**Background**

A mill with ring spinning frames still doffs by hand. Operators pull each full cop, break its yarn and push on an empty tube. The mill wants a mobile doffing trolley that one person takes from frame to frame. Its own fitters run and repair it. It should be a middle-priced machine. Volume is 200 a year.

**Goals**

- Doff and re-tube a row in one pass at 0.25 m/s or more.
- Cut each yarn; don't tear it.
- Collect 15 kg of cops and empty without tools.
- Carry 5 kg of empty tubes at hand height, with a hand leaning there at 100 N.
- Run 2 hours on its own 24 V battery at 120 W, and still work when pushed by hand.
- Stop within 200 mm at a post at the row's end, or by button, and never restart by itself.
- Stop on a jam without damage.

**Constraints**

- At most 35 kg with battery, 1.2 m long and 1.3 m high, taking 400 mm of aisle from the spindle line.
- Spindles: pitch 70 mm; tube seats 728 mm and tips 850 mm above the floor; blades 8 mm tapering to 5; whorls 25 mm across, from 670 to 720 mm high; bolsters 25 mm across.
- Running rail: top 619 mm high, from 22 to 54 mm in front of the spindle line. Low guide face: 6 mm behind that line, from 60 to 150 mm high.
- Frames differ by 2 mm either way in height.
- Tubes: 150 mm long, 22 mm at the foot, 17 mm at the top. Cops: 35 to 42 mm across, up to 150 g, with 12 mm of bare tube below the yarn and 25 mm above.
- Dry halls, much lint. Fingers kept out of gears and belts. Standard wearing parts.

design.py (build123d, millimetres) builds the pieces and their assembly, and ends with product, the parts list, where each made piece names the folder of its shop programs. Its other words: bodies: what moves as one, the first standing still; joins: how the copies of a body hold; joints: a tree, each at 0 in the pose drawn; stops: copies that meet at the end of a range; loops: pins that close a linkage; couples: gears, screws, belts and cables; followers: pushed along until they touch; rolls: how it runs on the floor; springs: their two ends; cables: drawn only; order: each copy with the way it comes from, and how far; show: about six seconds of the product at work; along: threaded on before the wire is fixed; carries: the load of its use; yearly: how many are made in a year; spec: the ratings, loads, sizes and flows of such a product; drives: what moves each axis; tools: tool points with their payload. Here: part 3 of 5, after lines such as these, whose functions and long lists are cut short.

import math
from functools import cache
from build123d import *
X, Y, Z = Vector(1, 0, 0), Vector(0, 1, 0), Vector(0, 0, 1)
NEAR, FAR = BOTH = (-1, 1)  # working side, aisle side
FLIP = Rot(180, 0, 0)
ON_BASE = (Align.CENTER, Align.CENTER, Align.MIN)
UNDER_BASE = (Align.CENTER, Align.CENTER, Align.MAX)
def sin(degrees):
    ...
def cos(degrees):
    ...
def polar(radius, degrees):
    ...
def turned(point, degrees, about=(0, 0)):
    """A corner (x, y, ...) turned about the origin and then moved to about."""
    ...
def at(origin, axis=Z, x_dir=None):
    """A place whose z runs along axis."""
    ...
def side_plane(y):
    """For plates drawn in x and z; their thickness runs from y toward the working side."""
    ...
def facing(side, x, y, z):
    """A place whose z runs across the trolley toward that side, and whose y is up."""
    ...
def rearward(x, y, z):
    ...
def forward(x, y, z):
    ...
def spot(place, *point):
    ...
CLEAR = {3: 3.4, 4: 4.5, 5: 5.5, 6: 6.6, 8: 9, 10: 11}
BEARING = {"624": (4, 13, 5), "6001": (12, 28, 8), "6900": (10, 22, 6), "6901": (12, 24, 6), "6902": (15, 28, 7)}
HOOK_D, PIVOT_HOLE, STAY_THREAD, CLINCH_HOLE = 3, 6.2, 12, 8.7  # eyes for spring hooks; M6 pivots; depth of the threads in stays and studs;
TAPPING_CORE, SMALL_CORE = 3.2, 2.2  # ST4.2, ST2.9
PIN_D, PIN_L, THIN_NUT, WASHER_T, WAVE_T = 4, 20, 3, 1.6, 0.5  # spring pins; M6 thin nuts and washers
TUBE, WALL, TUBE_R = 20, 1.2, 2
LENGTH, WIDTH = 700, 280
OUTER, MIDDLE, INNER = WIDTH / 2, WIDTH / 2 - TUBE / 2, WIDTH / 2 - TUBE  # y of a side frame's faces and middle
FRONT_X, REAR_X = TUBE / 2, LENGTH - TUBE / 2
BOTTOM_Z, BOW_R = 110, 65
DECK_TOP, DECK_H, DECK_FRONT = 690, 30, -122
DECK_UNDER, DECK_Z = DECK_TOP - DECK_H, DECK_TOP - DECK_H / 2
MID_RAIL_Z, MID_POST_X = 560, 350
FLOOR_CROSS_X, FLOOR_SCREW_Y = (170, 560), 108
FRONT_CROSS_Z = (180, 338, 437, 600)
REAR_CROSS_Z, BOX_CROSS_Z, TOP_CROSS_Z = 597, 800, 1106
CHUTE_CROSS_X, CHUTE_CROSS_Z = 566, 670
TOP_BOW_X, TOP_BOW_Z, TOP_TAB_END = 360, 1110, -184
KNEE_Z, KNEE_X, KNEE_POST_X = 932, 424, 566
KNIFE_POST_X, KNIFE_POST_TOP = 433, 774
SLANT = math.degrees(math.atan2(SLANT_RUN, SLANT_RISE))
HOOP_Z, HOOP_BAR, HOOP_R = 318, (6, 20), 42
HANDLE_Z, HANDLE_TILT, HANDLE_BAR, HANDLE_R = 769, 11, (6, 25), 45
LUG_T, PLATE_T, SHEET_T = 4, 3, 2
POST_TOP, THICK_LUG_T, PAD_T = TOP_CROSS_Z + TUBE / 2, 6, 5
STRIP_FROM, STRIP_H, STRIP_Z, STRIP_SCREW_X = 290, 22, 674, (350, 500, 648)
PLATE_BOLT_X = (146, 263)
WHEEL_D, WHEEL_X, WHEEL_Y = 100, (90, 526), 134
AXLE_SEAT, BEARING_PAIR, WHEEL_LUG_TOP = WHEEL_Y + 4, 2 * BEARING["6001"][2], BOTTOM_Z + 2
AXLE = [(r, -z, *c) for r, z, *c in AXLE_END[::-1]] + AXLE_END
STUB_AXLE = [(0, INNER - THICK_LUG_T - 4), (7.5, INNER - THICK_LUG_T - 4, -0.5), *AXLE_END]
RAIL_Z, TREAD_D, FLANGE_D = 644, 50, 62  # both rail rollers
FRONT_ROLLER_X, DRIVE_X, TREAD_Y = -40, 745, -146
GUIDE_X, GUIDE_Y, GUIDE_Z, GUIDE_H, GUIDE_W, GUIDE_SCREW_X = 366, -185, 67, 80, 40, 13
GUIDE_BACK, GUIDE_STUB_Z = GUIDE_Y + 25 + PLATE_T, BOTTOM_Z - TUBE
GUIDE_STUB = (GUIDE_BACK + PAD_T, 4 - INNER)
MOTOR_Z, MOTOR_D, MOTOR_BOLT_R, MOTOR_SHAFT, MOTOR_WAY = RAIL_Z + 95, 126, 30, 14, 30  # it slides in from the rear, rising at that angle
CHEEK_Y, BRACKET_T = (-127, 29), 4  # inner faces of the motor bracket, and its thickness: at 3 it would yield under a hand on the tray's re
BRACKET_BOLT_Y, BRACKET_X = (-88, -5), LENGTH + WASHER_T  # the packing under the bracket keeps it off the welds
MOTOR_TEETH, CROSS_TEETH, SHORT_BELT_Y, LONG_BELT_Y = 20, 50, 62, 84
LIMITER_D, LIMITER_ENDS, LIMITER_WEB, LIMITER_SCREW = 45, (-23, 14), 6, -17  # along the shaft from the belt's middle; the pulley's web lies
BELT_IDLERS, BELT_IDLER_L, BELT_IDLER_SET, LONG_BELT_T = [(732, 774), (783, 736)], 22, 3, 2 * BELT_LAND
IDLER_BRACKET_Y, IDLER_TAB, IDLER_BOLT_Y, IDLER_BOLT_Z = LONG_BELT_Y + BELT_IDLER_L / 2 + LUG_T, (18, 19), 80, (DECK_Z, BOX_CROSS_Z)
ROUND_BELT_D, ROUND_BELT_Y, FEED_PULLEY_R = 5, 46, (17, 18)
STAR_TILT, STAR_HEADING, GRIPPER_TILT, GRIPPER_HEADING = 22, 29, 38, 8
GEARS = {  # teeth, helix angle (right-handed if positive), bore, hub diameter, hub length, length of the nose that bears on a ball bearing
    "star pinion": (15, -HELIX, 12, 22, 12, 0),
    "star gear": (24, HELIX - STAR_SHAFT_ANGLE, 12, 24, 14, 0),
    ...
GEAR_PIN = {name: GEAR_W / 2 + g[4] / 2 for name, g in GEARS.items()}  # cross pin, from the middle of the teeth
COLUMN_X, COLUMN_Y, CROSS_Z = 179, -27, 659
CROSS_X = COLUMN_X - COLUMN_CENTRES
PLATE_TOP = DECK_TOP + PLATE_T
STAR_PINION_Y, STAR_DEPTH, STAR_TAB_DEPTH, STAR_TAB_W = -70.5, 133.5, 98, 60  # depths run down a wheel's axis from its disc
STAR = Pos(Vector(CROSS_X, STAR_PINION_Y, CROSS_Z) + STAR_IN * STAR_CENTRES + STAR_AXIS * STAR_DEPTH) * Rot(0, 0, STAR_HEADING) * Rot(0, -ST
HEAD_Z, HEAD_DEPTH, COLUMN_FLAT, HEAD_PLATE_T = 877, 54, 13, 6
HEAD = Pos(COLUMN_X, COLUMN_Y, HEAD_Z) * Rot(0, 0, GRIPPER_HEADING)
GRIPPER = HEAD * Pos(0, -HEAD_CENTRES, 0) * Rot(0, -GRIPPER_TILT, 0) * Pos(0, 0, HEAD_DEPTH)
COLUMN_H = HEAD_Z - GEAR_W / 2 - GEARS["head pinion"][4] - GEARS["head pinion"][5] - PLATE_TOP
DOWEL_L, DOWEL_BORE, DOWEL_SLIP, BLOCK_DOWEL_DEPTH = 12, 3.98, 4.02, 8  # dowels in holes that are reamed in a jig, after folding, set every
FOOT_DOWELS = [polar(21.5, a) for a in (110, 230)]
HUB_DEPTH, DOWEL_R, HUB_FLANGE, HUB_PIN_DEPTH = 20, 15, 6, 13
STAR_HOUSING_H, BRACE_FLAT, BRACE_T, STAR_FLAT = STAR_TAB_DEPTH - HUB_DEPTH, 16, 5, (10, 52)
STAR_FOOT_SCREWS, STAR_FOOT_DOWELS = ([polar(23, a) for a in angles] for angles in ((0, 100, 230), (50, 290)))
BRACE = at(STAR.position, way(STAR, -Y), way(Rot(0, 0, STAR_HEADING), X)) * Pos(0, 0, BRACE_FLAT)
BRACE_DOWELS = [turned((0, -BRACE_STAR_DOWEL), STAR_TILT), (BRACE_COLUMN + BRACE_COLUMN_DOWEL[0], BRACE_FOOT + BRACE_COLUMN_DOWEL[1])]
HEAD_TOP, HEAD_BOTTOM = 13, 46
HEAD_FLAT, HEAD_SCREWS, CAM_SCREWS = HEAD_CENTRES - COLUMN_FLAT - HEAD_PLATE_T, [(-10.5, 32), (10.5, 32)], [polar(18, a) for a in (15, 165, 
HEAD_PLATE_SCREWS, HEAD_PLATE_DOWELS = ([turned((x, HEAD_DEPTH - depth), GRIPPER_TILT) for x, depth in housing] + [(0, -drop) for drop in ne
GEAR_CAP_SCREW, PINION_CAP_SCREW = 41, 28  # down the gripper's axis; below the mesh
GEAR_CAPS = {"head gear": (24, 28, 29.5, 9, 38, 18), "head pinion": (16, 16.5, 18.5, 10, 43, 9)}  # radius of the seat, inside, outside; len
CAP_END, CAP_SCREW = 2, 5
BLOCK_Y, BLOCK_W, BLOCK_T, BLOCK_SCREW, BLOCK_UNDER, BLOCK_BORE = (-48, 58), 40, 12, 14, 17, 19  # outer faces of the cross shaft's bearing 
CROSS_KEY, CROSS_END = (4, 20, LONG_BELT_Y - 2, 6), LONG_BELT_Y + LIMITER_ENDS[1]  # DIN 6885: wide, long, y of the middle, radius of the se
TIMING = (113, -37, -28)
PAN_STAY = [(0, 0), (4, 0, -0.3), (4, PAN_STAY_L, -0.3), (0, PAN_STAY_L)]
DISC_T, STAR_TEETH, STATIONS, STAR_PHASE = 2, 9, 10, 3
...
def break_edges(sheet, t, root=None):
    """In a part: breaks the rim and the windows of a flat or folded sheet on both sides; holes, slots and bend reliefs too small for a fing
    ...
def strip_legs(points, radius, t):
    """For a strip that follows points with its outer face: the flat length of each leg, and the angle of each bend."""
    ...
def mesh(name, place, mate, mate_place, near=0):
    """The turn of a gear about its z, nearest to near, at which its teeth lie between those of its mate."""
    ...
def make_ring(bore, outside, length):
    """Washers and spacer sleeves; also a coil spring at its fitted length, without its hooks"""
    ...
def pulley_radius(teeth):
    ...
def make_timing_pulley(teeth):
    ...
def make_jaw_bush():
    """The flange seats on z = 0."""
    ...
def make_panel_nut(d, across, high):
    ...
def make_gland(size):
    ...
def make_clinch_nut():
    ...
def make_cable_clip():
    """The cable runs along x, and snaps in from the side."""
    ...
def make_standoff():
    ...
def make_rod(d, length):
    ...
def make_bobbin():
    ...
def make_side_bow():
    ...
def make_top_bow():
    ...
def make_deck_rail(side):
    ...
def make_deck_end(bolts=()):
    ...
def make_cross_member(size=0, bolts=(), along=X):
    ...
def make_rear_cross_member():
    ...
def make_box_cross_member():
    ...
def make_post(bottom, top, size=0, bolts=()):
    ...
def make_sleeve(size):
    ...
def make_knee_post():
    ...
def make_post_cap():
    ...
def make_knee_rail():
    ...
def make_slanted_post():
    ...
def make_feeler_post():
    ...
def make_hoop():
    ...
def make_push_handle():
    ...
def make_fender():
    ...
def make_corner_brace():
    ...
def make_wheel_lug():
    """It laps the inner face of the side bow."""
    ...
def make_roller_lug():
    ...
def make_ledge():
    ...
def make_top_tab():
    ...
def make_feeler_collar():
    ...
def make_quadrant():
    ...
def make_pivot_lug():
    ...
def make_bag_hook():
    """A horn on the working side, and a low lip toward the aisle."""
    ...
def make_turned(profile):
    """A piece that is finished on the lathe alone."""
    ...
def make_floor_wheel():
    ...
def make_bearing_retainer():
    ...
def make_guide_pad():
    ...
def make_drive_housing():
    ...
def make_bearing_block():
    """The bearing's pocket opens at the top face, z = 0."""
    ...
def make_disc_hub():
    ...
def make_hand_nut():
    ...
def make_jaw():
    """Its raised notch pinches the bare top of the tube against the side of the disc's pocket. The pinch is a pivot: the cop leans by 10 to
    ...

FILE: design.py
def make_jaw_spring(shut):
    """One leg is hooked in the disc, the other lies on the jaw's post."""
    turn = JAW_SWING * shut
    coil = Rot(0, 0, JAW_WOUND + 90) * Helix(JAW_COIL_PITCH, JAW_COIL_PITCH * (JAW_WOUND - turn) / 360, JAW_COIL_R, (0, 0, JAW_COIL_Z), lefthand=True).edge()
    knee = Vector(*JAW_ANCHOR, JAW_COIL_Z)
    legs = [*eased([knee - Z * JAW_HOOK_L, knee, coil @ 0], [0, JAW_HOOK_R, 0], False), Edge.make_line(coil @ 1, coil @ 1 + Vector(polar(JAW_LEGS[1], turn)))]
    with BuildPart() as spring:
        sweep(Plane(coil @ 0, z_dir=coil @ 0 - knee) * bar_section(JAW_WIRE), coil, is_frenet=True)
        for edge in legs:
            sweep(Plane(edge @ 0, z_dir=edge % 0) * bar_section(JAW_WIRE), edge)
    return spring.part


def make_jaw_pin():
    with BuildPart() as pin:
        revolved(JAW_PIN)
        hexagon(JAW_PIN_AF, JAW_PIN[0][1], JAW_PIN[-1][1], Mode.INTERSECT)
    return pin.part


def make_jaw_cam():
    """Low where the jaws are shut, with a short ramp down and a long one up."""
    with BuildPart() as cam:
        with BuildSketch() as face:
            with BuildLine():
                ThreePointArc(polar(CAM_SHUT, CAM_GRIPS[1]), polar(CAM_SHUT, 300), polar(CAM_SHUT, CAM_LETS_GO[0]))
                ThreePointArc(polar(CAM_SHUT, CAM_LETS_GO[0]), polar((CAM_SHUT + CAM_OPEN) / 2, sum(CAM_LETS_GO) / 2), polar(CAM_OPEN, CAM_LETS_GO[1]))
                ThreePointArc(polar(CAM_OPEN, CAM_LETS_GO[1]), polar(CAM_OPEN, 120), polar(CAM_OPEN, CAM_GRIPS[0]))
                Line(polar(CAM_OPEN, CAM_GRIPS[0]), polar(CAM_SHUT, CAM_GRIPS[1]))
            make_face()
            fillet(face.vertices(), CAM_BLEND)
            holes(24, [(0, 0)])
            holes(CLEAR[4], CAM_SCREWS)
            with PolarLocations(45, 6):
                Circle(15, mode=Mode.SUBTRACT)
        extrude(amount=CAM_T)
    return cam.part


def make_stripper_foot():
    with BuildPart() as foot:
        with BuildSketch():
            rectangle(INNER, OUTER, STRIPPER_BOLT_Z[0] - 10, STRIPPER_BOLT_Z[1] + 10, 3)
            holes(STRIPPER_D + 0.2, [(MIDDLE, STRIPPER_Z)])
            holes(CLEAR[5], [(MIDDLE, z) for z in STRIPPER_BOLT_Z])
        extrude(amount=LUG_T)
    return foot.part


def make_wire(points, d=WIRE_D, radius=WIRE_R):
    with BuildPart() as wire:
        bent(bar_section(d), points, radius)
    return wire.part


# ================================================================ Chute and yarn knife


def make_chute_wall(side, brushed=True):
    """Half of the chute, drawn in x and z on its face toward the aisle: the straight, the rolled front quarter, and half of the rear wall."""
    low, corner, back = DECK_UNDER, CHUTE_REAR - CHUTE_CORNER, CHUTE_R - CHUTE_CORNER
    front, rear = (CHUTE_LOW, CHUTE_SHOULDER) if side < 0 else (CHUTE_FRONT, CHUTE_HIGH)
    with BuildPart() as wall:
        with BuildSketch():
            top = [(corner - 20, rear, 20), (CHUTE_DIP, front, 30)] if side < 0 else [(CHUTE_STEP, rear, 20)]
            outline([(CHUTE_X, low), (corner, low), (corner, rear), *top, (CHUTE_X, front)])
            if side < 0:
                holes(CLEAR[4], [(x, STRIP_Z) for x in STRIP_SCREW_X[:2]])
        extrude(amount=CHUTE_T)
        fold(Plane.XY, (CHUTE_X, low), (CHUTE_X, CHUTE_FRONT), 90 * side, CHUTE_T, CHUTE_R - CHUTE_T)
        if side < 0:  # the rim sinks toward the working side, where the cops come in
            with BuildSketch(Plane.YZ.offset(CHUTE_X)):
                outline([(front, 2), (front, -30, 130), (CHUTE_FRONT, CHUTE_T - CHUTE_R), (CHUTE_FRONT + 1, CHUTE_T - CHUTE_R), (CHUTE_FRONT + 1, 2)])
            extrude(amount=-CHUTE_R - 1, mode=Mode.SUBTRACT)
        with BuildSketch(fold(Plane.XY, (corner, rear), (corner, low), 90 * side, CHUTE_T, CHUTE_CORNER - CHUTE_T)):
            top = [(rear - CHUTE_HIGH, back), (rear - CHUTE_HIGH + 6, back / 2, 50)] if side < 0 else [(0, back)]
            outline([(0, 0), (rear - low, 0), (rear - low, back), *top])
            holes(CLEAR[4], [(rear - CHUTE_CROSS_Z, back - abs(CHUTE_SCREW_Y[side > 0] + INNER - CHUTE_R))])
        extrude(amount=CHUTE_T)
        if brushed:
            break_edges(wall.part, CHUTE_T)
    return wall.part


def make_knife_bracket():
    (px, pz), low, front = KNIFE_PIVOT, GATE_AT.Z + PLATE_T, 335
    with BuildPart() as bracket:
        with BuildSketch():
            outline([(front, low - 6, 2), (GATE_AT.X - 13, low - 6), (GATE_AT.X - 13, low), (GATE_AT.X + 10, low), (470, low + 12, 10), (470, 855, 4), (px + 12, 855, 2), (px + 12, pz + 12, 10), (px - 12, pz + 12, 10), (px - 12, 853, 2), (front, 853, 2)])
            for x, z in KNIFE_SCREWS:
                slot(CLEAR[6], (x, z), (x, z + 12))
            holes(BOSS_D + 0.1, [KNIFE_PIVOT])
            holes(HOOK_D, KNIFE_SPRING_PINS[:1])
            holes(CLEAR[4], KNIFE_SPACERS)
        extrude(amount=PLATE_T)
        flange(fold(Plane.XY, (front, low - 2), (front, 845), -90, PLATE_T), 847 - low, 12, PLATE_T, 3)
        reach = HORN_Y - PLATE_T - GATE_AT.Y
        with BuildSketch(fold(Plane.XY, (GATE_AT.X + 9, low), (GATE_AT.X - 9, low), 90, PLATE_T)):
            outline([(0, 0), (18, 0), (18, reach + 8, 8), (0, reach + 8, 8)])
            holes(5.2, [(9, reach)])
        extrude(amount=PLATE_T)
    return bracket.part


def make_horn_plate():
    with BuildPart() as horn:
        with BuildSketch():
            outline(HORN)
            slot(8, (423, 917), (441, 897))
            holes(KNIFE_BORE + 1, [KNIFE_PIVOT])
            holes(CLEAR[4], [*KNIFE_SPACERS[1:], KNIFE_BUFFER, SHIELD_SCREW])
        extrude(amount=KNIFE_T)
    return horn.part


def make_knife_shield():
    (x, low), high = SHIELD_FOLD, SHIELD_FOLD[1] + SHIELD_FLAG[1][0]
    with BuildPart() as shield:
        with BuildSketch():
            outline([(x, low), (416, low), (419, 870, 2), (462, 873, 3), (456, 892, 3), (399, 945), (399, 995, 3), (384, 995, 3), (384, high + 3, 2), (x, high + 3)])
            holes(CLEAR[4], [KNIFE_BUFFER, SHIELD_SCREW])
        extrude(amount=SHIELD_T)
        with BuildSketch(fold(Plane.XY, (x, low), (x, high), -90, SHIELD_T)):
            outline(SHIELD_FLAG)
        extrude(amount=SHIELD_T)
    return shield.part


def bevel(start, end):
    """In a part: a cutting edge at z = 0, with the metal on its left."""
    along = (Vector(*end) - Vector(*start)).normalized()
    with BuildSketch(Plane(Vector(*start) - along * 6, x_dir=Z.cross(along), z_dir=along)) as section:
        outline([(0, 0), (KNIFE_T * cos(KNIFE_BEVEL) / sin(KNIFE_BEVEL), KNIFE_T), (0, KNIFE_T)])
    extrude(section.sketch, math.dist(start, end) + 6, mode=Mode.SUBTRACT)


def make_knife(ground=True):
    """Drawn about its pivot. The heel of its edge always lies on the fixed blade."""
    tail = [turned(p, KNIFE_REST) for p in ((15, -KNIFE_ARM), (KNIFE_REACH, -KNIFE_ARM, 3), (KNIFE_REACH, KNIFE_ARM, 3), (15, KNIFE_ARM))]
    with BuildPart() as knife:
        with BuildSketch():
            outline([*KNIFE_EDGE, (-9, -14, 8), (9, -14, 8), *tail, (7, 14, 8), (-25, 24, 20), (-66, 24, 4)])
            holes(KNIFE_BORE if ground else KNIFE_BORE - 0.4, [(0, 0)])
            holes(HOOK_D, [(KNIFE_SPRING_PINS[1][0] - KNIFE_PIVOT[0], KNIFE_SPRING_PINS[1][1] - KNIFE_PIVOT[1])])
        extrude(amount=KNIFE_T)
        if ground:
            bevel(*KNIFE_EDGE)
    return knife.part


def make_knife_hub():
    with BuildPart() as hub:
        revolved(KNIFE_HUB)
        flat(TREADLE_FLAT, KNIFE_HUB[0][1], -TREADLE_DEPTH)
    return hub.part


def make_treadle():
    """Drawn about the knife's pivot; its slotted pad slopes across the chute."""
    (a, b), (count, pitch, wide), (toe, across), length = TREADLE_EDGE, TREADLE_SLOTS, TREADLE_TOE, math.dist(*TREADLE_EDGE)
    with BuildPart() as treadle:
        with BuildSketch():
            outline([a, b, (-55, -53), (-2, 13, 8), (13, -2, 8), (-46, -66, 20), (-114, -100, 3)])
            with BuildSketch(mode=Mode.SUBTRACT):
                Circle(TREADLE_SEAT / 2 + 0.05)
                rectangle(-5, 5, -5, -TREADLE_FLAT - 0.05, mode=Mode.SUBTRACT)
        extrude(amount=TREADLE_T)
        with BuildSketch(fold(Plane.XY, a, b, -90, TREADLE_T)):
            outline([(0, 0), (length, 0), (length, TREADLE_W, 5), (-toe, TREADLE_W, 8), (-toe, across, 20), (0, 6, 4)])
            for k in range(1, count + 1):
                slot(wide, (wide - toe * (k * pitch > across + wide), k * pitch), (length - wide, k * pitch))
        extrude(amount=TREADLE_T)
    return treadle.part


def make_yarn_blade(ground=True):
    """It sits in a corner of the horn plate, under the first spacer; drawn on the face that the knife runs on, mirrored in x."""
    x0, x1, z0, z1 = YARN_BLADE
    with BuildPart() as blade:
        with BuildSketch():
            outline([(-x1, z0, -1), (-x0, z0, 6), (-x0, z1), (-x1, z1)])
            holes(CLEAR[4], [(-KNIFE_SPACERS[0][0], KNIFE_SPACERS[0][1])])
        extrude(amount=KNIFE_T)
        if ground:
            bevel((-x0, z1), (-x1, z1))
    return blade.part


def make_knife_cover():
    with BuildPart() as cover:
        with BuildSketch():
            outline(KNIFE_COVER)
            outline(KNIFE_WINDOW, Mode.SUBTRACT)
            holes(CLEAR[4], KNIFE_SPACERS)
        extrude(amount=KNIFE_T)
    return cover.part


def make_gate_fork():
    """The two sides of its open eye are the gate's stops; its slots set how far the rod lies under the first tube."""
    z, outer = GATE_Z, GATE_AT.Y - ROD_D / 2
    inner = GATE_AT.Y + ((FORK_X + SHEET_T - GATE_AT.X) * sin(GATE_SWING) + ROD_D / 2) / cos(GATE_SWING)
    middle = (outer + inner) / 2
    with BuildPart() as fork:
        with BuildSketch():
            rectangle(1 - OUTER, -INNER - 2, z - 12, z + 12, 2)
            rectangle(middle, -MIDDLE, z - 4, z + 4)
            with Locations((middle, z)):
                Circle(10)
            holes(inner - outer, [(middle, z)])
            slot(ROD_D + 0.5, (middle, z), (middle, z + 12))
            for y, height in FORK_SCREWS:
                slot(CLEAR[3], (y - 2, height), (y + 2, height))
        extrude(amount=SHEET_T)
    return fork.part


def make_gate_hub():
    with BuildPart() as hub:
        revolved(GATE_HUB)
        for (x, _, z), d in ((GATE_ROD[0], ROD_D), (GATE_FEELER[0], GATE_WIRE_D)):
            drilled(d, (x, 0, z), X, 10)
    return hub.part


# ================================================================ Trays and tube feed


def tray_form(rim, height, inset, mode=Mode.ADD):
    """In a part: the tray's outside, or with an inset of one wall the tool that it is formed over."""
    with BuildSketch(Plane.XY.offset(height)) as top:
        outline(rim)
        if inset:
            offset(amount=-inset)
    body = Solid.extrude_taper(top.sketch.face(), (0, 0, inset - height), TRAY_DRAFT)
    add(body.fillet(2 * TRAY_T - inset, body.edges().group_by(Axis.Z)[0]), mode=mode)


def make_tray(upper):
    rim, height = (UPPER_TRAY, UPPER_TRAY_H) if upper else (LOWER_TRAY, LOWER_TRAY_H)
    with BuildPart() as tray:
        tray_form(rim, height, 0)
        tray_form(rim, height, TRAY_T, Mode.SUBTRACT)
        with BuildSketch() as openings:
            tray_openings(upper)
        extrude(openings.sketch, TRAY_T + 1, mode=Mode.SUBTRACT)
    return tray.part


def tray_openings(upper):
    """In a sketch: what is routed out of a tray's floor."""
    rectangle(*(THROAT if upper else FEED_WINDOW), 6)
    with Locations(*STUDS):
        Circle(TRAY_HOLES[upper] / 2)
    if upper:
        a, b = (size / 2 for size in HAND_HOLE_SIZE)
        outline([turned((x, y, r), 0, HAND_HOLE) for x, y, r in ((a, -0.45 * b, 36), (a, 0.45 * b, 36), (0.42 * a, b, 110), (-0.42 * a, b, 110), (-a, 0.45 * b, 36), (-a, -0.45 * b, 36), (-0.42 * a, -b, 110), (0.42 * a, -b, 110))])


def make_tray_stud():
    with BuildPart() as stud:
        revolved(TRAY_STUD)
        hexagon(STUD_AF, -50, 50, Mode.INTERSECT)
        tapped(6, Z * STUD_H, -Z, STAY_THREAD)
    return stud.part


def make_feed_plate(side):
    """The near plate runs down in a crescent to the knee rail; both are flanged to the top cross member."""
    rear, low, high = BOX_BACK - 2 * FEED_T, TOP_CROSS_Z - TUBE / 2, TOP_CROSS_Z + TUBE / 2
    with BuildPart() as plate:
        with BuildSketch():
            outline([*FEED_TOP, (rear, high), (rear, low), *(FEED_CRESCENT if side < 0 else FEED_CHIN)])
            holes(11, FEED_ROLLERS)
            holes(3, [(x + u, z + w) for x, z in FEED_ROLLERS for u, w in FEED_BEARING_SCREWS])
            holes(CLEAR[4], [LOOP_BAR_AT])
            if side < 0:
                holes(CLEAR[5], [FEED_FOOT])
        extrude(amount=FEED_T)
        with BuildSketch(fold(Plane.XY, (rear, high), (rear, low), 90 * side, FEED_T)):
            outline([(0, 0), (TUBE, 0), (TUBE, FEED_BOLT_IN[1] + 6, 3), (0, FEED_BOLT_IN[1] + 6, 3)])
            holes(CLEAR[5], [(TUBE / 2, d - FEED_T) for d in FEED_BOLT_IN])
        extrude(amount=FEED_T)
    return plate.part


def make_feed_driver():
    with BuildPart() as roller:
        revolved(FEED_DRIVER)
        flat(*FEED_FLAT, -X)
    return roller.part


def make_feed_bearing():
    with BuildPart() as bearing:
        revolved(FEED_BEARING)
        for x, y in FEED_BEARING_SCREWS:
            drilled(CLEAR[3], (x, y, 0), Z, 8)
    return bearing.part


def make_stay(profile, size):
    """A round bar tapped at both ends."""
    length = profile[-1][1]
    with BuildPart() as stay:
        revolved(profile)
        tapped(size, (0, 0, 0), Z, STAY_THREAD)
        tapped(size, Z * length, -Z, STAY_THREAD)
    return stay.part


def fan_post_length(z):
    """From the back of the fan's wall to the rear post, at that height."""
    return BOX_BACK - FAN.position.X - ((z - FAN.position.Z) * sin(FAN_TILT) + FAN_W / 2 + FAN_T) / cos(FAN_TILT)


def make_fan_post(z):
    with BuildPart() as post:
        with Locations((0, 0, fan_post_length(z))):
            Cylinder(FAN_POST_D / 2, fan_post_length(z) + FAN_POST_D, align=UNDER_BASE)
        split(bisect_by=Plane((0, 0, 0), z_dir=(-sin(FAN_TILT), 0, cos(FAN_TILT))), keep=Keep.TOP)
        tapped(5, Z * fan_post_length(z), -Z, STAY_THREAD)
    return post.part


def make_fan_wall(brushed=True):
    """It is open behind the outlet, where a tube leaves on its spindle; its lower corner clears the gate rod's toe."""
    (y, high), (y1, z1), (y2, z2) = FAN_OUTLET, *FAN_FLOOR[-2:]
    with BuildPart() as wall:
        with BuildSketch():
            outline([(FAN_FLOOR[0][0], FAN_TOP, 4), *FAN_FLOOR[1:-1], (y + 10, z2 + (z1 - z2) * (y + 10 - y2) / (y1 - y2)), (y + 10, 22, 3), (y, 28, 3), (y, high, 3), (-240, high, 3), (-240, 150, 8), (-160, FAN_TOP, 20)])
            holes(TIP_RAIL_D + 0.2, [TIP_STOP])
        extrude(amount=FAN_T)
        if brushed:
            break_edges(wall.part, FAN_T)
    return wall.part


def make_fan_cheek(brushed=True):
    """Its rolled nose wraps the outlet and sets the first tube's base on the spindle line."""
    root = (Vector(*FAN_NOSE[0]) + Vector(*FAN_NOSE[1]) + Z * FAN_T) / 2
    with BuildPart() as nose:
        flange(fold(Plane.XY, *FAN_NOSE, 90, FAN_T, FAN_W / 2), math.dist(*FAN_NOSE), FAN_W / 2, FAN_T, 3)
        if brushed:
            break_edges(nose.part, FAN_T, root)
    with BuildPart() as cheek:
        with BuildSketch():
            outline([*FAN_NOSE, (-204, 55, 3), (-93, 130, 3), (-69, 118), (-48, 132, 3), (-30, 126, 3), (-30, 92, 3), (-165, 4, 10)])
        extrude(amount=FAN_T)
        if brushed:
            break_edges(cheek.part, FAN_T, root)
        add(nose.part)
    return cheek.part


def make_fan_floor(brushed=True):
    legs, angles = strip_legs(FAN_FLOOR, FAN_T, FAN_T)
    turns = [math.copysign(a, (q[0] - p[0]) * (r[1] - q[1]) - (q[1] - p[1]) * (r[0] - q[0])) for a, p, q, r in zip(angles, FAN_FLOOR, FAN_FLOOR[1:], FAN_FLOOR[2:])]
    with BuildPart() as floor:
        plane = Plane.XY
        flange(plane, FAN_W, legs[0], FAN_T)
        for leg, following, turn in zip(legs, legs[1:], turns):
            plane = fold(plane, (0, leg), (FAN_W, leg), -turn, FAN_T)
            flange(plane, FAN_W, following, FAN_T)
        if brushed:
            break_edges(floor.part, FAN_T)
    return floor.part


def fan_queue():
    """The tubes in the fan: each lies along the one before it, with its heel on the floor."""
    queue = [FIRST_BOBBIN]
    floor = [(Vector(a), Z.cross(Vector(b) - Vector(a)).normalized()) for a, b in zip(FAN_FLOOR[:0:-1], FAN_FLOOR[-2::-1])]
    while len(queue) < BOBBIN_COUNT:
        y, z, lean = queue[-1]
        flank, half = Vector(polar(1, 90 + lean + BOBBIN_TAPER)), Vector(polar(BOBBIN_D[0] / 2, lean + 2 * BOBBIN_TAPER))
        base = Vector(turned((BOBBIN_D[0] / 2, 0), lean, (y, z))) + half
        base += flank * max((FAN_T - (base + half - corner).dot(up)) / flank.dot(up) for corner, up in floor)
        queue.append((base.X, base.Y, lean + 2 * BOBBIN_TAPER))
    return queue


# ================================================================ Front feeler


def make_feeler_lever():
    """Drawn about its pivot in y and z, on its front face; the spring's tab lies beside the post, with the ramp above it."""
    top, edge, reach = FEELER_TOP - FEELER_Z - 6, FEELER_EYE[1] - FEELER_Y + 1.5 * FEELER_T, FEELER_EYE[0] - FEELER_X - FEELER_T
    with BuildPart() as lever:
        with BuildSketch():
            outline([(edge, top), (edge, -6), (-8, -FEELER_ARM - 7, 6), (9, -FEELER_ARM - 7, 6), (13, -8, 10), (9, 12, 6), (BLADE_Y + 7, 20, 6), (BLADE_Y + 7, top, 3)])
            holes(6.3, [(0, 0)])
            holes(LINK_HOLE, [(0, -FEELER_ARM)])
            holes(CLEAR[4], [(BLADE_Y, z - FEELER_Z) for z in FEELER_SCREW_Z])
            arc_slot(PIN_D + 0.6, PIN_D, (0, 0), FEELER_STOP_R, -90, FEELER_SWING)
        extrude(amount=FEELER_T)
        with BuildSketch(fold(Plane.XY, (edge, -6), (edge, RAMP_FROM - 3), 90, FEELER_T)):
            outline([(0, 0), (RAMP_FROM + 3, 0), (RAMP_FROM + 3, reach + 7, 2), (0, reach + 7, 2)])
            holes(HOOK_D, [(FEELER_EYE[2] - FEELER_Z + 6, reach)])
        extrude(amount=FEELER_T)
        with BuildSketch(fold(Plane.XY, (edge, RAMP_FROM), (edge, top), RAMP_ANGLE, FEELER_T)):
            outline([(0, 0), (top - RAMP_FROM, 0), (top - RAMP_FROM, RAMP_W, 2), (0, RAMP_W, 2)])
            for z in FEELER_SCREW_Z:
                slot(3, (z - FEELER_Z - RAMP_FROM - 4, RAMP_W / 2), (z - FEELER_Z - RAMP_FROM + 1, RAMP_W / 2))
        extrude(amount=FEELER_T)
    return lever.part


def make_feeler_blade():
    with BuildPart() as blade:
        with BuildSketch():
            rectangle(BLADE_Y - 7, BLADE_Y + 7, 18, FEELER_TOP - FEELER_Z, 3)
            for z in FEELER_SCREW_Z:
                slot(CLEAR[4], (BLADE_Y, z - FEELER_Z - 6), (BLADE_Y, z - FEELER_Z + 4))
        extrude(amount=FEELER_T)
    return blade.part


def make_trip_crank():
    with BuildPart() as crank:
        with BuildSketch():
            outline([(-11, -12, 10), (CRANK_R + 8, -7, 6), (CRANK_R + 8, 7, 6), (-11, 12, 10)])
            holes(TRIP_BORE, [(0, 0)])
            holes(LINK_HOLE, [(CRANK_R, 0)])
        extrude(amount=CRANK_T)
        cross_hole(PIN_D, CRANK_T / 2)
    return crank.part


def make_trip_vane():
    """It stands before the proximity switch until the feeler is tipped."""
    with BuildPart() as vane:
        with BuildSketch():
            outline([turned(p, CRANK_LEAN - 90) for p in ((-12, -12, 10), (SENSOR_Y - TRIP_Y + 7, -3, 3), (SENSOR_Y - TRIP_Y + 7, 9, 3), (-12, 13, 10))])
            holes(TRIP_BORE, [(0, 0)])
        extrude(amount=VANE_T)
        cross_hole(PIN_D, VANE_T / 2, reach=40)
    return vane.part


def make_trip_shaft():
    with BuildPart() as shaft:
        add(make_ring(TRIP_D - 2 * TRIP_WALL, TRIP_D, VANE_X + VANE_T - CRANK_X))
        for z in (CRANK_T / 2, VANE_X + VANE_T / 2 - CRANK_X):
            cross_hole(PIN_D, z)
    return shaft.part


# ================================================================ Battery cradle, bag and controls


def make_cradle_side(brushed=True):
    front, rear = CRADLE_FRONT + 25, CRADLE_REAR - 29
    with BuildPart() as side:
        with BuildSketch():
            outline([(CRADLE_FRONT, CRADLE_FLOOR), (CRADLE_REAR, CRADLE_FLOOR, 3), (CRADLE_REAR, 446, 3), (-27, 446), (-100, CRADLE_TOP, 3), (CRADLE_FRONT, CRADLE_TOP)])
            rectangle(front, rear, CRADLE_FLOOR + 8, 245, 2, Mode.SUBTRACT)
            rectangle(front, rear, 270, 374, 2, Mode.SUBTRACT)
            outline([(front, 398, 2), (rear, 398, 2), (rear, 416, 2), (front, 518, 2)], Mode.SUBTRACT)
            holes(6.3, CRADLE_BOLTS)
            holes(CLEAR[4], CRADLE_HOLES)
        extrude(amount=CRADLE_T)
        if brushed:
            break_edges(side.part, CRADLE_T)
    return side.part


def make_cradle_shelf(collar):
    """The floor, or a collar that the battery stands in."""
    half = CRADLE_Y - CRADLE_T
    with BuildPart() as shelf:
        with BuildSketch():
            rectangle(CRADLE_FRONT, CRADLE_REAR, -half, half)
            for s in BOTH:
                rectangle(CRADLE_FRONT + 20, CRADLE_REAR - 20, s * (BATTERY[1] / 2 + 12), s * (half + 9), 6, Mode.SUBTRACT)
            with Locations((BATTERY_X, 0)):
                RectangleRounded(*(size + (1 if collar else -36) for size in BATTERY[:2]), 12, mode=Mode.SUBTRACT)
        extrude(amount=CRADLE_T)
    return shelf.part


def make_cradle_bar():
    with BuildPart() as bar:
        with BuildSketch():
            rectangle(CRADLE_T - CRADLE_Y, CRADLE_Y - CRADLE_T, CRADLE_TOP - 22, CRADLE_TOP)
            holes(CLEAR[4], [(s * COVER_SCREW_Y, COVER_SCREW_Z) for s in BOTH])
        extrude(amount=CRADLE_T)
    return bar.part


def make_cradle_cover(brushed=True):
    low = CRADLE_FLOOR - COVER_T
    with BuildPart() as cover:
        with BuildSketch():
            rectangle(-CRADLE_Y, CRADLE_Y, low, CRADLE_TOP - 3)
            holes(CLEAR[4], [(s * COVER_SCREW_Y, COVER_SCREW_Z) for s in BOTH])
        extrude(amount=COVER_T)
        flange(fold(Plane.XY, (CRADLE_Y, low), (-CRADLE_Y, low), 90, COVER_T), 2 * CRADLE_Y, 12, COVER_T, 3)
        if brushed:
            break_edges(cover.part, COVER_T)
    return cover.part


def make_bag():
    """One length of canvas: its bottom and both long walls."""
    length = BAG_X[1] - BAG_X[0]
    (_, upper), (near, _), (far, _) = BAG_SECTION[1:4]
    slope, square = ((BAG_BEND + BAG_T) * sin(a / 2) / cos(a / 2) for a in (90 + BAG_BULGE, 90))
    kink = BAG_BEND * sin(BAG_BULGE / 2) / cos(BAG_BULGE / 2)
    with BuildPart() as bag:
        with BuildSketch():
            rectangle(0, length, near + slope, far - square)
        extrude(amount=BAG_T)
        flange(fold(Plane.XY, (0, far - square), (length, far - square), 90, BAG_T, BAG_BEND), length, BAG_TOP - BAG_BOTTOM - square, BAG_T)
        wall, rise = fold(Plane.XY, (length, near + slope), (0, near + slope), 90 + BAG_BULGE, BAG_T, BAG_BEND), math.dist(*BAG_SECTION[1:3]) - slope - kink
        flange(wall, length, rise, BAG_T)
        flange(fold(wall, (0, rise), (length, rise), -BAG_BULGE, BAG_T, BAG_BEND), length, BAG_TOP - upper - kink, BAG_T)
    return bag.part


def make_bag_sleeve():
    """A strip that goes round the rod; both its tails are sewn to the wall between them."""
    length, rise, rod, back = BAG_X[1] - BAG_X[0], BAG_ROD_Z - SLEEVE_FOOT, BAG_ROD_D / 2, 2 * BAG_T
    slant = (rod * (1 + cos(SLEEVE_TUCK)) - BAG_T - (back + BAG_T) * (1 - cos(SLEEVE_TUCK))) / sin(SLEEVE_TUCK)
    with BuildPart() as sleeve:
        flange(Plane.XY, length, rise, BAG_T)
        tuck = fold(Plane.XY, (0, rise), (length, rise), 180 + SLEEVE_TUCK, BAG_T, rod)
        flange(tuck, length, slant, BAG_T)
        flange(fold(tuck, (0, slant), (length, slant), -SLEEVE_TUCK, BAG_T, back), length, rise - slant * cos(SLEEVE_TUCK) - (rod + back + BAG_T) * sin(SLEEVE_TUCK), BAG_T)
    return sleeve.part


def make_bag_rod():
    with BuildPart() as rod:
        Cylinder(BAG_ROD_D / 2, BAG_ROD_L, align=ON_BASE)
        for z in (ROD_PIN_IN, BAG_ROD_L - ROD_PIN_IN):
            cross_hole(HOOK_D, z)
    return rod.part


def make_bag_end():
    """Its seam allowances lie on the bag's walls and bottom."""
    (y0, _), (y1, z1), (y2, z2), (y3, z3) = BAG_SECTION[:4]
    top, inset = BAG_TOP - 3, 3 * BAG_T
    corners = [Vector(p) for p in ((y3 - inset, top), (y3 - inset, z3 + inset), (y2 + inset * (1 + sin(BAG_BULGE)) / cos(BAG_BULGE), z2 + inset), (y1 + inset, z1 - inset * sin(BAG_BULGE / 2) / cos(BAG_BULGE / 2)), (y0 + inset, top))]
    notches = (top - SLEEVE_FOOT + 3, 15, 15, 3, top - SLEEVE_FOOT + 3)
    with BuildPart() as end:
        with BuildSketch():
            outline([(p.X, p.Y, r) for p, r in zip(corners, (0, BAG_BEND - 2 * BAG_T, BAG_BEND - 2 * BAG_T, 0, 0))])
        extrude(amount=BAG_T)
        for p, q, before, after in zip(corners, corners[1:], notches, notches[1:]):
            a, b = p + (q - p).normalized() * before, q + (p - q).normalized() * after
            flange(fold(Plane.XY, (a.X, a.Y), (b.X, b.Y), 90, BAG_T), (b - a).length, BAG_SEAM, BAG_T)
    return end.part


def make_bag_tape():
    with BuildPart() as tape:
        with BuildSketch():
            rectangle(*BAG_TAPE_Y, BAG_BOTTOM + 5, BAG_TOP - 5)
        extrude(amount=BAG_T)
    return tape.part


def make_corner_patch():
    with BuildPart() as patch:
        with BuildSketch():
            outline([(0, 0, 3), (PATCH_H, 0), (PATCH_H, PATCH_H, PATCH_H - 6), (0, PATCH_H)])
        extrude(amount=BAG_T)
    return patch.part


def make_sleeve_patch():
    with BuildPart() as patch:
        with BuildSketch():
            outline([(0, 0), (0, -34, 8), (SLEEVE_PATCH_W, -34, 8), (SLEEVE_PATCH_W, 0)])
        extrude(amount=BAG_T)
        fold(Plane.XY, (0, 0), (SLEEVE_PATCH_W, 0), -170, BAG_T, BAG_ROD_D / 2 + BAG_T)
    return patch.part

def make_control_box():
    """The back, drawn in y and z on its inner face, with the top, the bottom, the near wall, and a tab on the far side for the lid."""
    (y0, y1), (z0, z1), bend = (BOX_Y[0] + BOX_T, BOX_Y[1] - BOX_T), BOX_Z, 2 * BOX_T
    depth, gap = BOX_D - BOX_T - bend, bend + 1.5
    with BuildPart() as box:
        with BuildSketch():
            rectangle(y0 + bend, y1 - bend, z0 + bend, z1 - bend)
            holes(CLEAR[5], [(y, BOX_CROSS_Z) for y in BOX_BOLT_Y])
            holes(16.2, [(BUTTON_Y, CONTROL_Z)])
            holes(7.2, [(KNOB_Y, CONTROL_Z)])
        extrude(amount=BOX_T)
        width = y1 - y0 - 2 * gap
        for top, edge in ((True, ((y0 + gap, z1 - bend), (y1 - gap, z1 - bend))), (False, ((y1 - gap, z0 + bend), (y0 + gap, z0 + bend)))):
            with BuildSketch(fold(Plane.XY, *edge, -90, BOX_T)):
                outline([(0, 0), (width, 0), (width, 2), (width + gap, 2), (width + gap, depth, 3), (-gap, depth, 3), (-gap, 2), (0, 2)])
                if top:
                    holes(CLEAR[3], [(width / 2 + u, BOX_BACK - bend - BOARD_X + v) for u, v in BOARD_HOLES])
                else:
                    for y, size in zip(GLAND_Y, GLAND_THREADS):
                        holes(size + 0.2, [(width / 2 - y + BOX_MID, BOX_BACK - bend - GLAND_X)])
            extrude(amount=BOX_T)
        high = z1 - z0 - 12
        wall, tab = [(high, 2), (high + 4, 2), (high + 4, depth - 2, 3), (-4, depth - 2, 3), (-4, 2), (0, 2)], [(high, 17, 3), (0, 17, 3)]
        for edge, rim, x in zip((((y0 + bend, z0 + 6), (y0 + bend, z1 - 6)), ((y1 - bend, z1 - 6), (y1 - bend, z0 + 6))), (wall, tab), LID_SCREW_X):
            with BuildSketch(fold(Plane.XY, *edge, -90, BOX_T)):
                outline([(0, 0), (high, 0), *rim])
                holes(SMALL_CORE, [(abs(z - edge[0][1]), BOX_BACK - bend - x) for z in LID_SCREW_Z])
            extrude(amount=BOX_T)
    return box.part


def make_control_lid():
    (y0, y1), (z0, z1), bend = BOX_Y, BOX_Z, 2 * BOX_T
    with BuildPart() as lid:
        with BuildSketch():
            rectangle(y0 + bend, y1 - bend, z0, z1)
        extrude(amount=BOX_T)
        for edge, leg, x in zip((((y0 + bend, z0), (y0 + bend, z1)), ((y1 - bend, z1), (y1 - bend, z0))), LID_LEGS, LID_SCREW_X):
            with BuildSketch(fold(Plane.XY, *edge, 90, BOX_T)):
                rectangle(0, z1 - z0, 0, leg - bend)
                holes(CLEAR[3], [(abs(z - edge[0][1]), x - BOX_BACK + BOX_D - bend) for z in LID_SCREW_Z])
            extrude(amount=BOX_T)
    return lid.part


def make_control_board():
    with BuildPart() as board:
        with BuildSketch():
            Rectangle(*BOARD_SIZE)
            holes(3.2, BOARD_HOLES)
        extrude(amount=BOARD_T)
    return board.part


# ================================================================ Where the pieces stand

WHEELS = [facing(s, x, s * WHEEL_Y, WHEEL_D / 2) for x in WHEEL_X for s in BOTH]
WHEEL_SEAT = AXLE_SEAT - WHEEL_Y
WHEEL_BEARING_Z = (WHEEL_SEAT, WHEEL_SEAT + BEARING_PAIR / 2)
ROLLER = facing(NEAR, FRONT_ROLLER_X, TREAD_Y, RAIL_Z)
GUIDE = Pos(GUIDE_X, GUIDE_Y, GUIDE_Z)
FLOOR_TOP = BOTTOM_Z + TUBE / 2
FLOOR_SCREWS = [(x, s * FLOOR_SCREW_Y) for x in FLOOR_CROSS_X for s in BOTH]
CORNERS = [(FLOOR_CROSS_X[0] - TUBE / 2, -INNER, 90), (FLOOR_CROSS_X[0] - TUBE / 2, INNER, 180), (FLOOR_CROSS_X[1] + TUBE / 2, -INNER, 0), (FLOOR_CROSS_X[1] + TUBE / 2, INNER, 270)]
SLEEVE_AT = {
    5: [*(Pos(x, y, FLOOR_TOP - TUBE) for x, y in FLOOR_SCREWS), *(facing(FAR, x, -OUTER, STRIP_Z) for x in STRIP_SCREW_X), *(rearward(CHUTE_REAR, y, CHUTE_CROSS_Z) for y in CHUTE_SCREW_Y),
        *(rearward(BOX_BACK, y, BOX_CROSS_Z) for y in BOX_BOLT_Y), *(rearward(BOX_BACK, y, TOP_CROSS_Z) for y in FEED_BOLT_Y), *(rearward(BOX_BACK, -MIDDLE, z) for z in FAN_BOLT_Z),
        *(rearward(BOX_BACK, MIDDLE, z) for z in STOP_BOLT_Z), *(rearward(TOP_BOW_X - TUBE / 2, MIDDLE, z) for z in STRIPPER_BOLT_Z),
        *(rearward(BOX_BACK, IDLER_BOLT_Y, z) for z in IDLER_BOLT_Z)],
    6: [*(facing(s, x, s * INNER, DECK_Z) for s in BOTH for x in PLATE_BOLT_X), *(rearward(BOX_BACK, y, z) for z in (DECK_Z, REAR_CROSS_Z) for y in BRACKET_BOLT_Y)],
}
SHAFT, MOTOR = facing(FAR, DRIVE_X, 0, RAIL_Z), facing(FAR, DRIVE_X, 0, MOTOR_Z)
MOTOR_FACE = MOTOR * Pos(0, 0, CHEEK_Y[1]) * Rot(0, 0, MOTOR_WAY)
HOUSINGS = [facing(s, DRIVE_X, y + s * BRACKET_T, RAIL_Z) for s, y in zip(BOTH, CHEEK_Y)]
DRIVE_WHEEL = SHAFT * Pos(0, 0, TREAD_Y + 1) * FLIP
DRIVER, IDLER = (facing(FAR, x, 0, z) for x, z in FEED_ROLLERS[::-1])
FEED_BEARINGS = [facing(s, x, y + s * FEED_T, z) for x, z in FEED_ROLLERS for s, y in zip(BOTH, FEED_Y)]
KEYED_PULLEYS = [MOTOR * Pos(0, 0, SHORT_BELT_Y), SHAFT * Pos(0, 0, SHORT_BELT_Y), MOTOR * Pos(0, 0, LONG_BELT_Y)]
IDLERS = [facing(FAR, x, LONG_BELT_Y - BELT_IDLER_L / 2, z) for x, z in BELT_IDLERS]

# Every gear is pinned in line with a tooth, so the star wheel's position sets the rest of the train.
STAR_WHEEL = STAR * Rot(0, 0, STAR_PHASE)
STAR_FOOT = STAR * Pos(0, 0, -STAR_TAB_DEPTH)
CROSS, UPRIGHT = facing(FAR, CROSS_X, 0, CROSS_Z), Pos(COLUMN_X, COLUMN_Y, 0)
GEAR_AT = {"star gear": STAR_WHEEL * Pos(0, 0, -STAR_DEPTH)}
CROSS *= Rot(0, 0, mesh("star pinion", CROSS * Pos(0, 0, STAR_PINION_Y), "star gear", GEAR_AT["star gear"], TIMING[0]))
GEAR_AT |= {"star pinion": CROSS * Pos(0, 0, STAR_PINION_Y), "column pinion": CROSS * Pos(0, 0, COLUMN_Y)}
UPRIGHT *= Rot(0, 0, mesh("column gear", UPRIGHT * Pos(0, 0, CROSS_Z), "column pinion", GEAR_AT["column pinion"], TIMING[1]))
GEAR_AT |= {"column gear": UPRIGHT * Pos(0, 0, CROSS_Z), "head pinion": UPRIGHT * Pos(0, 0, HEAD_Z) * FLIP}
GRIPPER_WHEEL = GRIPPER * Rot(0, 0, -mesh("head gear", GRIPPER * Pos(0, 0, -HEAD_DEPTH) * FLIP, "head pinion", GEAR_AT["head pinion"], TIMING[2]))
GEAR_AT["head gear"] = GRIPPER_WHEEL * Pos(0, 0, -HEAD_DEPTH) * FLIP
DISCS = [STAR_WHEEL, GRIPPER_WHEEL]
ROUND_PULLEYS, LIMITER = [MOTOR * Pos(0, 0, ROUND_BELT_Y), DRIVER * Pos(0, 0, ROUND_BELT_Y) * FLIP], CROSS * Pos(0, 0, LONG_BELT_Y)
SET_SCREWS = [*(place * forward(-MOTOR_SHAFT / 2 - 5, 0, 0) for place in KEYED_PULLEYS),
              *(place * forward(-r - 5, 0, -7) for place, r in zip(ROUND_PULLEYS, (MOTOR_SHAFT / 2, FEED_FLAT[0]))), LIMITER * forward(-CROSS_KEY[3] - 5, 0, LIMITER_SCREW)]
BLOCKS = [facing(s, CROSS_X, y, CROSS_Z) for s, y in zip(BOTH, BLOCK_Y)]
COLUMN_FOOT = Pos(COLUMN_X, COLUMN_Y, PLATE_TOP) * Rot(0, 0, GRIPPER_HEADING)
HEAD_FACE = HEAD * side_plane(-COLUMN_FLAT)
THIN = BEARING["6901"][2]
THIN_BEARINGS = [*(block * Pos(0, 0, -THIN) for block in BLOCKS), STAR_FOOT, STAR * Pos(0, 0, -HUB_DEPTH - THIN), GRIPPER * Pos(0, 0, -HEAD_BOTTOM), GRIPPER * Pos(0, 0, -HUB_DEPTH - THIN)]
COLUMN_BEARINGS = [COLUMN_FOOT, COLUMN_FOOT * Pos(0, 0, COLUMN_H - BEARING["6900"][2])]
CLIPS = [*(wheel * Pos(0, 0, WHEEL_SEAT + BEARING_PAIR) for wheel in WHEELS), ROLLER * Pos(0, 0, 22), BLOCKS[0], STAR_FOOT * FLIP, GRIPPER * Pos(0, 0, -HEAD_BOTTOM) * FLIP, BLOCKS[1]]
DOWELS = [*(block * at((0, DECK_TOP - CROSS_Z - BLOCK_DOWEL_DEPTH, -BLOCK_T / 2), Y) for block in BLOCKS), *(COLUMN_FOOT * Pos(x, y, -PLATE_T) for x, y in FOOT_DOWELS), *(STAR_FOOT * Pos(x, y, -PLATE_T) for x, y in STAR_FOOT_DOWELS),
          *(BRACE * Pos(x, y, BRACE_T) * FLIP for x, y in BRACE_DOWELS), *(HEAD_FACE * Pos(x, y) for x, y in HEAD_PLATE_DOWELS[:2]), *(HEAD_FACE * Pos(x, y, HEAD_PLATE_T) * FLIP for x, y in HEAD_PLATE_DOWELS[2:])]
CAP_AT = {"head gear": GRIPPER * Pos(0, 0, CAP_SCREW - GEAR_CAP_SCREW) * Rot(0, 180, 0), "head pinion": HEAD * Pos(0, 0, -PINION_CAP_SCREW - CAP_SCREW) * Rot(0, 0, 180)}
CAP_SCREWS = {name: place * at((0, -GEAR_CAPS[name][2], CAP_SCREW), -Y) for name, place in CAP_AT.items()}
TRIP = at((CRANK_X, TRIP_Y, TRIP_Z), X, (0, sin(CRANK_LEAN), cos(CRANK_LEAN)))
VANE = TRIP * Pos(0, 0, VANE_X - CRANK_X)
PINS = [*(GEAR_AT[name] * Pos(0, 0, GEAR_PIN[name]) for name in GEARS), *(disc * Pos(0, 0, -HUB_PIN_DEPTH) for disc in DISCS), TRIP * Pos(0, 0, CRANK_T / 2), VANE * Pos(0, 0, VANE_T / 2)]

JAW_PIVOTS = [GRIPPER_WHEEL * Rot(0, 0, 360 * k / STATIONS - JAW_BEHIND) * Pos(JAW_PIVOT_R, 0, DISC_T) for k in range(STATIONS)]
JAWS = [pivot * Pos(0, 0, JAW_BUSH_FLANGE[1]) * Rot(0, 0, JAW_SWING * (k in JAW_SHUT)) for k, pivot in enumerate(JAW_PIVOTS)]
FOLLOWERS = [jaw * Pos(*JAW_FOLLOWER, -FOLLOWER_SLEEVE) for jaw in JAWS]
JAW_OPEN = [k for k in range(STATIONS) if k not in JAW_SHUT]
JAW_POSTS = [jaw * Pos(*JAW_POST, JAW_RISE + JAW_T) for jaw in JAWS]


def belt_between(a, b, y):
    """The place of a belt round two shafts across the trolley, and its span."""
    return at(spot(a, 0, 0, y), Y, b.position - a.position), (b.position - a.position).length


SHORT_BELT = belt_between(MOTOR, SHAFT, SHORT_BELT_Y)
LONG_BELT = [(CROSS_X, CROSS_Z, pulley_radius(CROSS_TEETH)), (*BELT_IDLERS[0], pulley_radius(MOTOR_TEETH)), (DRIVE_X, MOTOR_Z, -pulley_radius(MOTOR_TEETH) - LONG_BELT_T), (*BELT_IDLERS[1], pulley_radius(MOTOR_TEETH))]
ROUND_BELT, FEED_BELT = belt_between(MOTOR, DRIVER, ROUND_BELT_Y), belt_between(DRIVER, IDLER, sum(FEED_Y) / 2)
KNIFE = facing(NEAR, KNIFE_PIVOT[0], HORN_FACE, KNIFE_PIVOT[1])
KNIFE_INWARD, TREADLE = KNIFE * FLIP * Pos(0, 0, KNIFE_T), KNIFE * Pos(0, 0, -TREADLE_DEPTH - TREADLE_T)
KNIFE_HOOKS = [Vector(x, HORN_FACE - 6, z) for x, z in KNIFE_SPRING_PINS]
KNIFE_PULL = (KNIFE_HOOKS[1] - KNIFE_HOOKS[0]).normalized()
COVER_FACE = HORN_FACE - KNIFE_SPACER_L - KNIFE_T
GATE = Pos(GATE_AT)
FEELER = rearward(FEELER_X - FEELER_T, FEELER_Y, FEELER_Z)
BOBBINS = fan_queue()
RETURN_SPRINGS = {  # where each begins, its direction and its fitted length
    "knife": (KNIFE_HOOKS[0] + KNIFE_PULL * (HOOK_D + 0.3) / 2, KNIFE_PULL, round(math.dist(*KNIFE_SPRING_PINS) - HOOK_D - 0.3, 1)),  # over its hooks it is 6 longer, and pulls with 4 to 6.3 N
    "blade": (spot(KNIFE_INWARD, 0, 0, BOSS_L), Y, TREADLE_DEPTH - KNIFE_T - BOSS_L),  # it draws the knife against the fixed blade with 4 N
    "gate": (Vector(KNEE_POST_X, -INNER - WALL, GATE_Z), -Y, round(-INNER - WALL - GATE_AT.Y - ROD_D / 2, 1)),
    "feeler": (Vector(*FEELER_EYE[:2], COLLAR_Z + SHEET_T), Z, FEELER_Z - 6.2 - COLLAR_Z - SHEET_T),
}
CRADLE_SEATS = [facing(s, x, s * CRADLE_Y, z) for x, z in CRADLE_BOLTS for s in BOTH]
CRADLE_SKIN = WASHER_T + PLATE_T
PACK = Pos(BATTERY_X, 0, CRADLE_FLOOR + CRADLE_T)
BOARD = at((BOARD_X, BOX_MID, BOX_Z[1] - BOX_T - BOARD_GAP), -Z, Y)
KNOB = rearward(BOX_BACK - BOX_T, KNOB_Y, CONTROL_Z)
STOP = at((BOX_BACK, MIDDLE, STOP_Z), -X, Z)
FLANGE_Y = INNER - WASHER_T - PLATE_T  # inside the deck plate's flanges
CABLE_CLIPS = [*(facing(NEAR, x, y, DECK_Z) for x, y in zip(CABLE_CLIP_X, (FLANGE_Y, INNER, INNER, INNER))), *(at((BOX_BACK, MIDDLE, z), -X, Z) for z in CABLE_CLIP_Z)]
SENSOR = rearward(VANE_X - 2 - SENSOR_L, SENSOR_Y, TRIP_Z)
NEAR_WALL = facing(NEAR, 0, BAG_SECTION[2][0], BAG_BOTTOM) * Rot(-BAG_BULGE, 0, 0)
FAR_WALL = facing(FAR, LENGTH, BAG_WALL, BAG_BOTTOM)
BAG_ENDS = [at((BAG_X[0], 0, BAG_BOTTOM), -X, -Y), at((BAG_END_X[1] + BAG_T, 0, BAG_BOTTOM), X, Y)]
PATCHES = [NEAR_WALL * Pos(BAG_X[0], 15), NEAR_WALL * Pos(BAG_X[1], 15) * Rot(0, 0, 90), FAR_WALL * Pos(LENGTH - BAG_X[1], 13), FAR_WALL * Pos(LENGTH - BAG_X[0], 13) * Rot(0, 0, 90),
           BAG_ENDS[0] * Pos(4 - BAG_WALL, 5), BAG_ENDS[0] * Pos(-BAG_SECTION[2][0] - 6, 15) * Rot(0, 0, 90 + BAG_BULGE),
           BAG_ENDS[1] * Pos(BAG_SECTION[2][0] + 6, 15) * Rot(0, 0, -BAG_BULGE), BAG_ENDS[1] * Pos(BAG_WALL - 4, 5) * Rot(0, 0, 90)]
SLEEVE_PATCHES = [facing(s, x + s * SLEEVE_PATCH_W / 2, s * (BAG_WALL + BAG_T), BAG_ROD_Z) for s in BOTH for x in (BAG_X[0] + SLEEVE_PATCH_W / 2, BAG_X[1] - SLEEVE_PATCH_W / 2)]
BAG_RODS = [rearward((LENGTH - BAG_ROD_L) / 2, s * BAG_ROD_Y, BAG_ROD_Z) for s in BOTH]
BAG_LEDGES = {s: [at((x, s * OUTER, BAG_LEDGE_Z + PLATE_T * (k == s)), -k * s * Z, k * X) for x, k in ((TUBE, 1), (LENGTH - TUBE, -1))] for s in BOTH}


def straight_wire(x, ends, d):
    (y0, z0), (y1, z1) = ends
    return at((x, y0, z0), (0, y1 - y0, z1 - z0)) * make_rod(d, round(math.dist(*ends)))


if __name__ == "__main__":
    side_bow, cross_member, wheel_lug, stub_axle, floor_wheel = make_side_bow(), make_cross_member(), make_wheel_lug(), make_turned(STUB_AXLE), make_floor_wheel()
    floor_cross, fender, corner_brace, ledge = make_cross_member(4, (-FLOOR_SCREW_Y, FLOOR_SCREW_Y), Y), make_fender(), make_corner_brace(), make_ledge()
    quadrant, pivot_lug, bag_hook, drive_housing, bearing_block = make_quadrant(), make_pivot_lug(), make_bag_hook(), make_drive_housing(), make_bearing_block()
    timing_pulley, disc_hub, hand_nut, jaw, jaw_pin = make_timing_pulley(MOTOR_TEETH), make_disc_hub(), make_hand_nut(), make_jaw(), make_jaw_pin()
    pan_stay, tray_stud, feed_bearing, dowel, bobbin = make_stay(PAN_STAY, 4), make_tray_stud(), make_feed_bearing(), make_rod(PIN_D, DOWEL_L), make_bobbin()
    loop_wire, trip_sleeve, cradle_side, cradle_collar = make_wire(LOOP_WIRE, radius=LOOP_R), make_turned(TRIP_SLEEVE), make_cradle_side(), make_cradle_shelf(True)
    bag_sleeve, bag_end, bag_rod, corner_patch, sleeve_patch = make_bag_sleeve(), make_bag_end(), make_bag_rod(), make_corner_patch(), make_sleeve_patch()
    gland, gland_nut, sensor_nut, standoff = make_gland(12), make_panel_nut(12, 15, 2.8), make_panel_nut(12, 17, 4), make_standoff()
    washer, wave_washer, retainer, clinch_nut, cable_clip = make_ring(6.4, 12, WASHER_T), make_ring(6.4, 12, WAVE_T), make_bearing_retainer(), make_clinch_nut(), make_cable_clip()
    open_spring, shut_spring, jaw_hub, jaw_bush = make_jaw_spring(False), make_jaw_spring(True), make_turned(JAW_HUB), make_jaw_bush()
    assembly = Compound(children=[
        *[Pos(0, s * MIDDLE, 0) * side_bow for s in BOTH],  # Side bow
        *[facing(FAR, FRONT_X, -INNER, z) * cross_member for z in FRONT_CROSS_Z],  # Front cross member
        *[facing(FAR, x, -INNER, BOTTOM_Z) * floor_cross for x in FLOOR_CROSS_X],  # Floor cross member
        facing(FAR, REAR_X, -INNER, REAR_CROSS_Z) * make_rear_cross_member(),  # Rear cross member-1
        facing(FAR, REAR_X, -INNER, BOX_CROSS_Z) * make_box_cross_member(),  # Box cross member-1
        facing(FAR, REAR_X, -INNER, TOP_CROSS_Z) * make_cross_member(5, FEED_BOLT_Y),  # Top cross member-1
        facing(FAR, CHUTE_CROSS_X, -INNER, CHUTE_CROSS_Z) * make_cross_member(4, CHUTE_SCREW_Y),  # Chute cross member-1
        facing(FAR, GUIDE_X, GUIDE_STUB[0], GUIDE_STUB_Z) * make_post(*GUIDE_STUB),  # Guide stub-1
        facing(FAR, GUIDE_X, GUIDE_BACK, GUIDE_STUB_Z) * make_guide_pad(),  # Guide pad-1
        rearward(DECK_FRONT + TUBE / 2, -MIDDLE, DECK_Z) * make_deck_rail(NEAR),  # Near deck rail-1
        rearward(DECK_FRONT + TUBE / 2, MIDDLE, DECK_Z) * make_deck_rail(FAR),  # Far deck rail-1
        at((DECK_FRONT + TUBE / 2, -MIDDLE, DECK_Z), Y, X) * make_deck_end(),  # Front deck end-1
        facing(FAR, REAR_X, -MIDDLE, DECK_Z) * make_deck_end(BRACKET_BOLT_Y),  # Rear deck end-1
        rearward(TUBE, -MIDDLE, MID_RAIL_Z) * make_post(TUBE, LENGTH - TUBE),  # Middle rail-1
        Pos(MID_POST_X, -MIDDLE, MID_RAIL_Z + TUBE / 2) * make_post(MID_RAIL_Z + TUBE / 2, DECK_UNDER),  # Middle post-1
        Pos(REAR_X, -MIDDLE, DECK_TOP) * make_post(DECK_TOP, POST_TOP, 5, FAN_BOLT_Z),  # Near rear post-1
        Pos(REAR_X, MIDDLE, DECK_TOP) * make_post(DECK_TOP, POST_TOP, 4, STOP_BOLT_Z),  # Far rear post-1
        Pos(KNIFE_POST_X, -MIDDLE, DECK_TOP) * make_post(DECK_TOP, KNIFE_POST_TOP - SHEET_T),  # Knife post-1
        *[place * make_post_cap() for place in (Pos(KNIFE_POST_X, -MIDDLE, KNIFE_POST_TOP - SHEET_T), facing(NEAR, TOP_BOW_X, -OUTER, TOP_BOW_Z))],  # Post cap
        Pos(KNEE_POST_X, -MIDDLE, DECK_TOP) * make_knee_post(),  # Knee post-1
        at((KNEE_X, -MIDDLE, KNEE_Z), X, Z) * make_knee_rail(),  # Knee rail-1
        Pos(KNEE_X, -MIDDLE, KNEE_Z) * Rot(0, -SLANT, 0) * make_slanted_post(),  # Slanted post-1
        Pos(TOP_BOW_X, 0, 0) * make_top_bow(),  # Top bow-1
        Pos(TOP_BOW_X, 0, LOWER_TRAY_Z - LUG_T) * make_top_tab(),  # Top tab-1
        Pos(DECK_FRONT + TUBE / 2, FEELER_Y, DECK_TOP) * make_feeler_post(),  # Feeler post-1
        Pos(DECK_FRONT + TUBE / 2, FEELER_Y, COLLAR_Z) * make_feeler_collar(),  # Feeler collar-1
        *[place * make_sleeve(5) for place in SLEEVE_AT[5]],  # Small sleeve
        *[place * make_sleeve(6) for place in SLEEVE_AT[6]],  # Medium sleeve
        Pos(*STUDS[1], TOP_BOW_Z - TUBE / 2) * make_sleeve(8),  # Large sleeve-1
        Pos(0, 0, HOOP_Z) * make_hoop(),  # Hoop-1
        Pos(BOX_BACK, 0, HANDLE_Z) * Rot(0, -HANDLE_TILT, 0) * make_push_handle(),  # Push handle-1
        *[side_plane(y) * fender for y in (LUG_T - INNER, INNER)],  # Fender
        *[Pos(x, y, BOTTOM_Z + 3) * Rot(0, 0, turn) * corner_brace for x, y, turn in CORNERS],  # Corner brace
        *[facing(s, x, s * (INNER - THICK_LUG_T), WHEEL_D / 2) * wheel_lug for x in WHEEL_X for s in BOTH],  # Wheel lug
        *[facing(s, WHEEL_X[0], 0, WHEEL_D / 2) * stub_axle for s in BOTH],  # Stub axle
        facing(FAR, WHEEL_X[1], 0, WHEEL_D / 2) * make_turned(AXLE),  # Rear axle-1
        facing(NEAR, FRONT_ROLLER_X, THICK_LUG_T - OUTER, RAIL_Z) * make_roller_lug(),  # Roller lug-1
        *[Pos(0, y, POST_TOP) * ledge for _, y in STUDS[2:]],  # Ledge
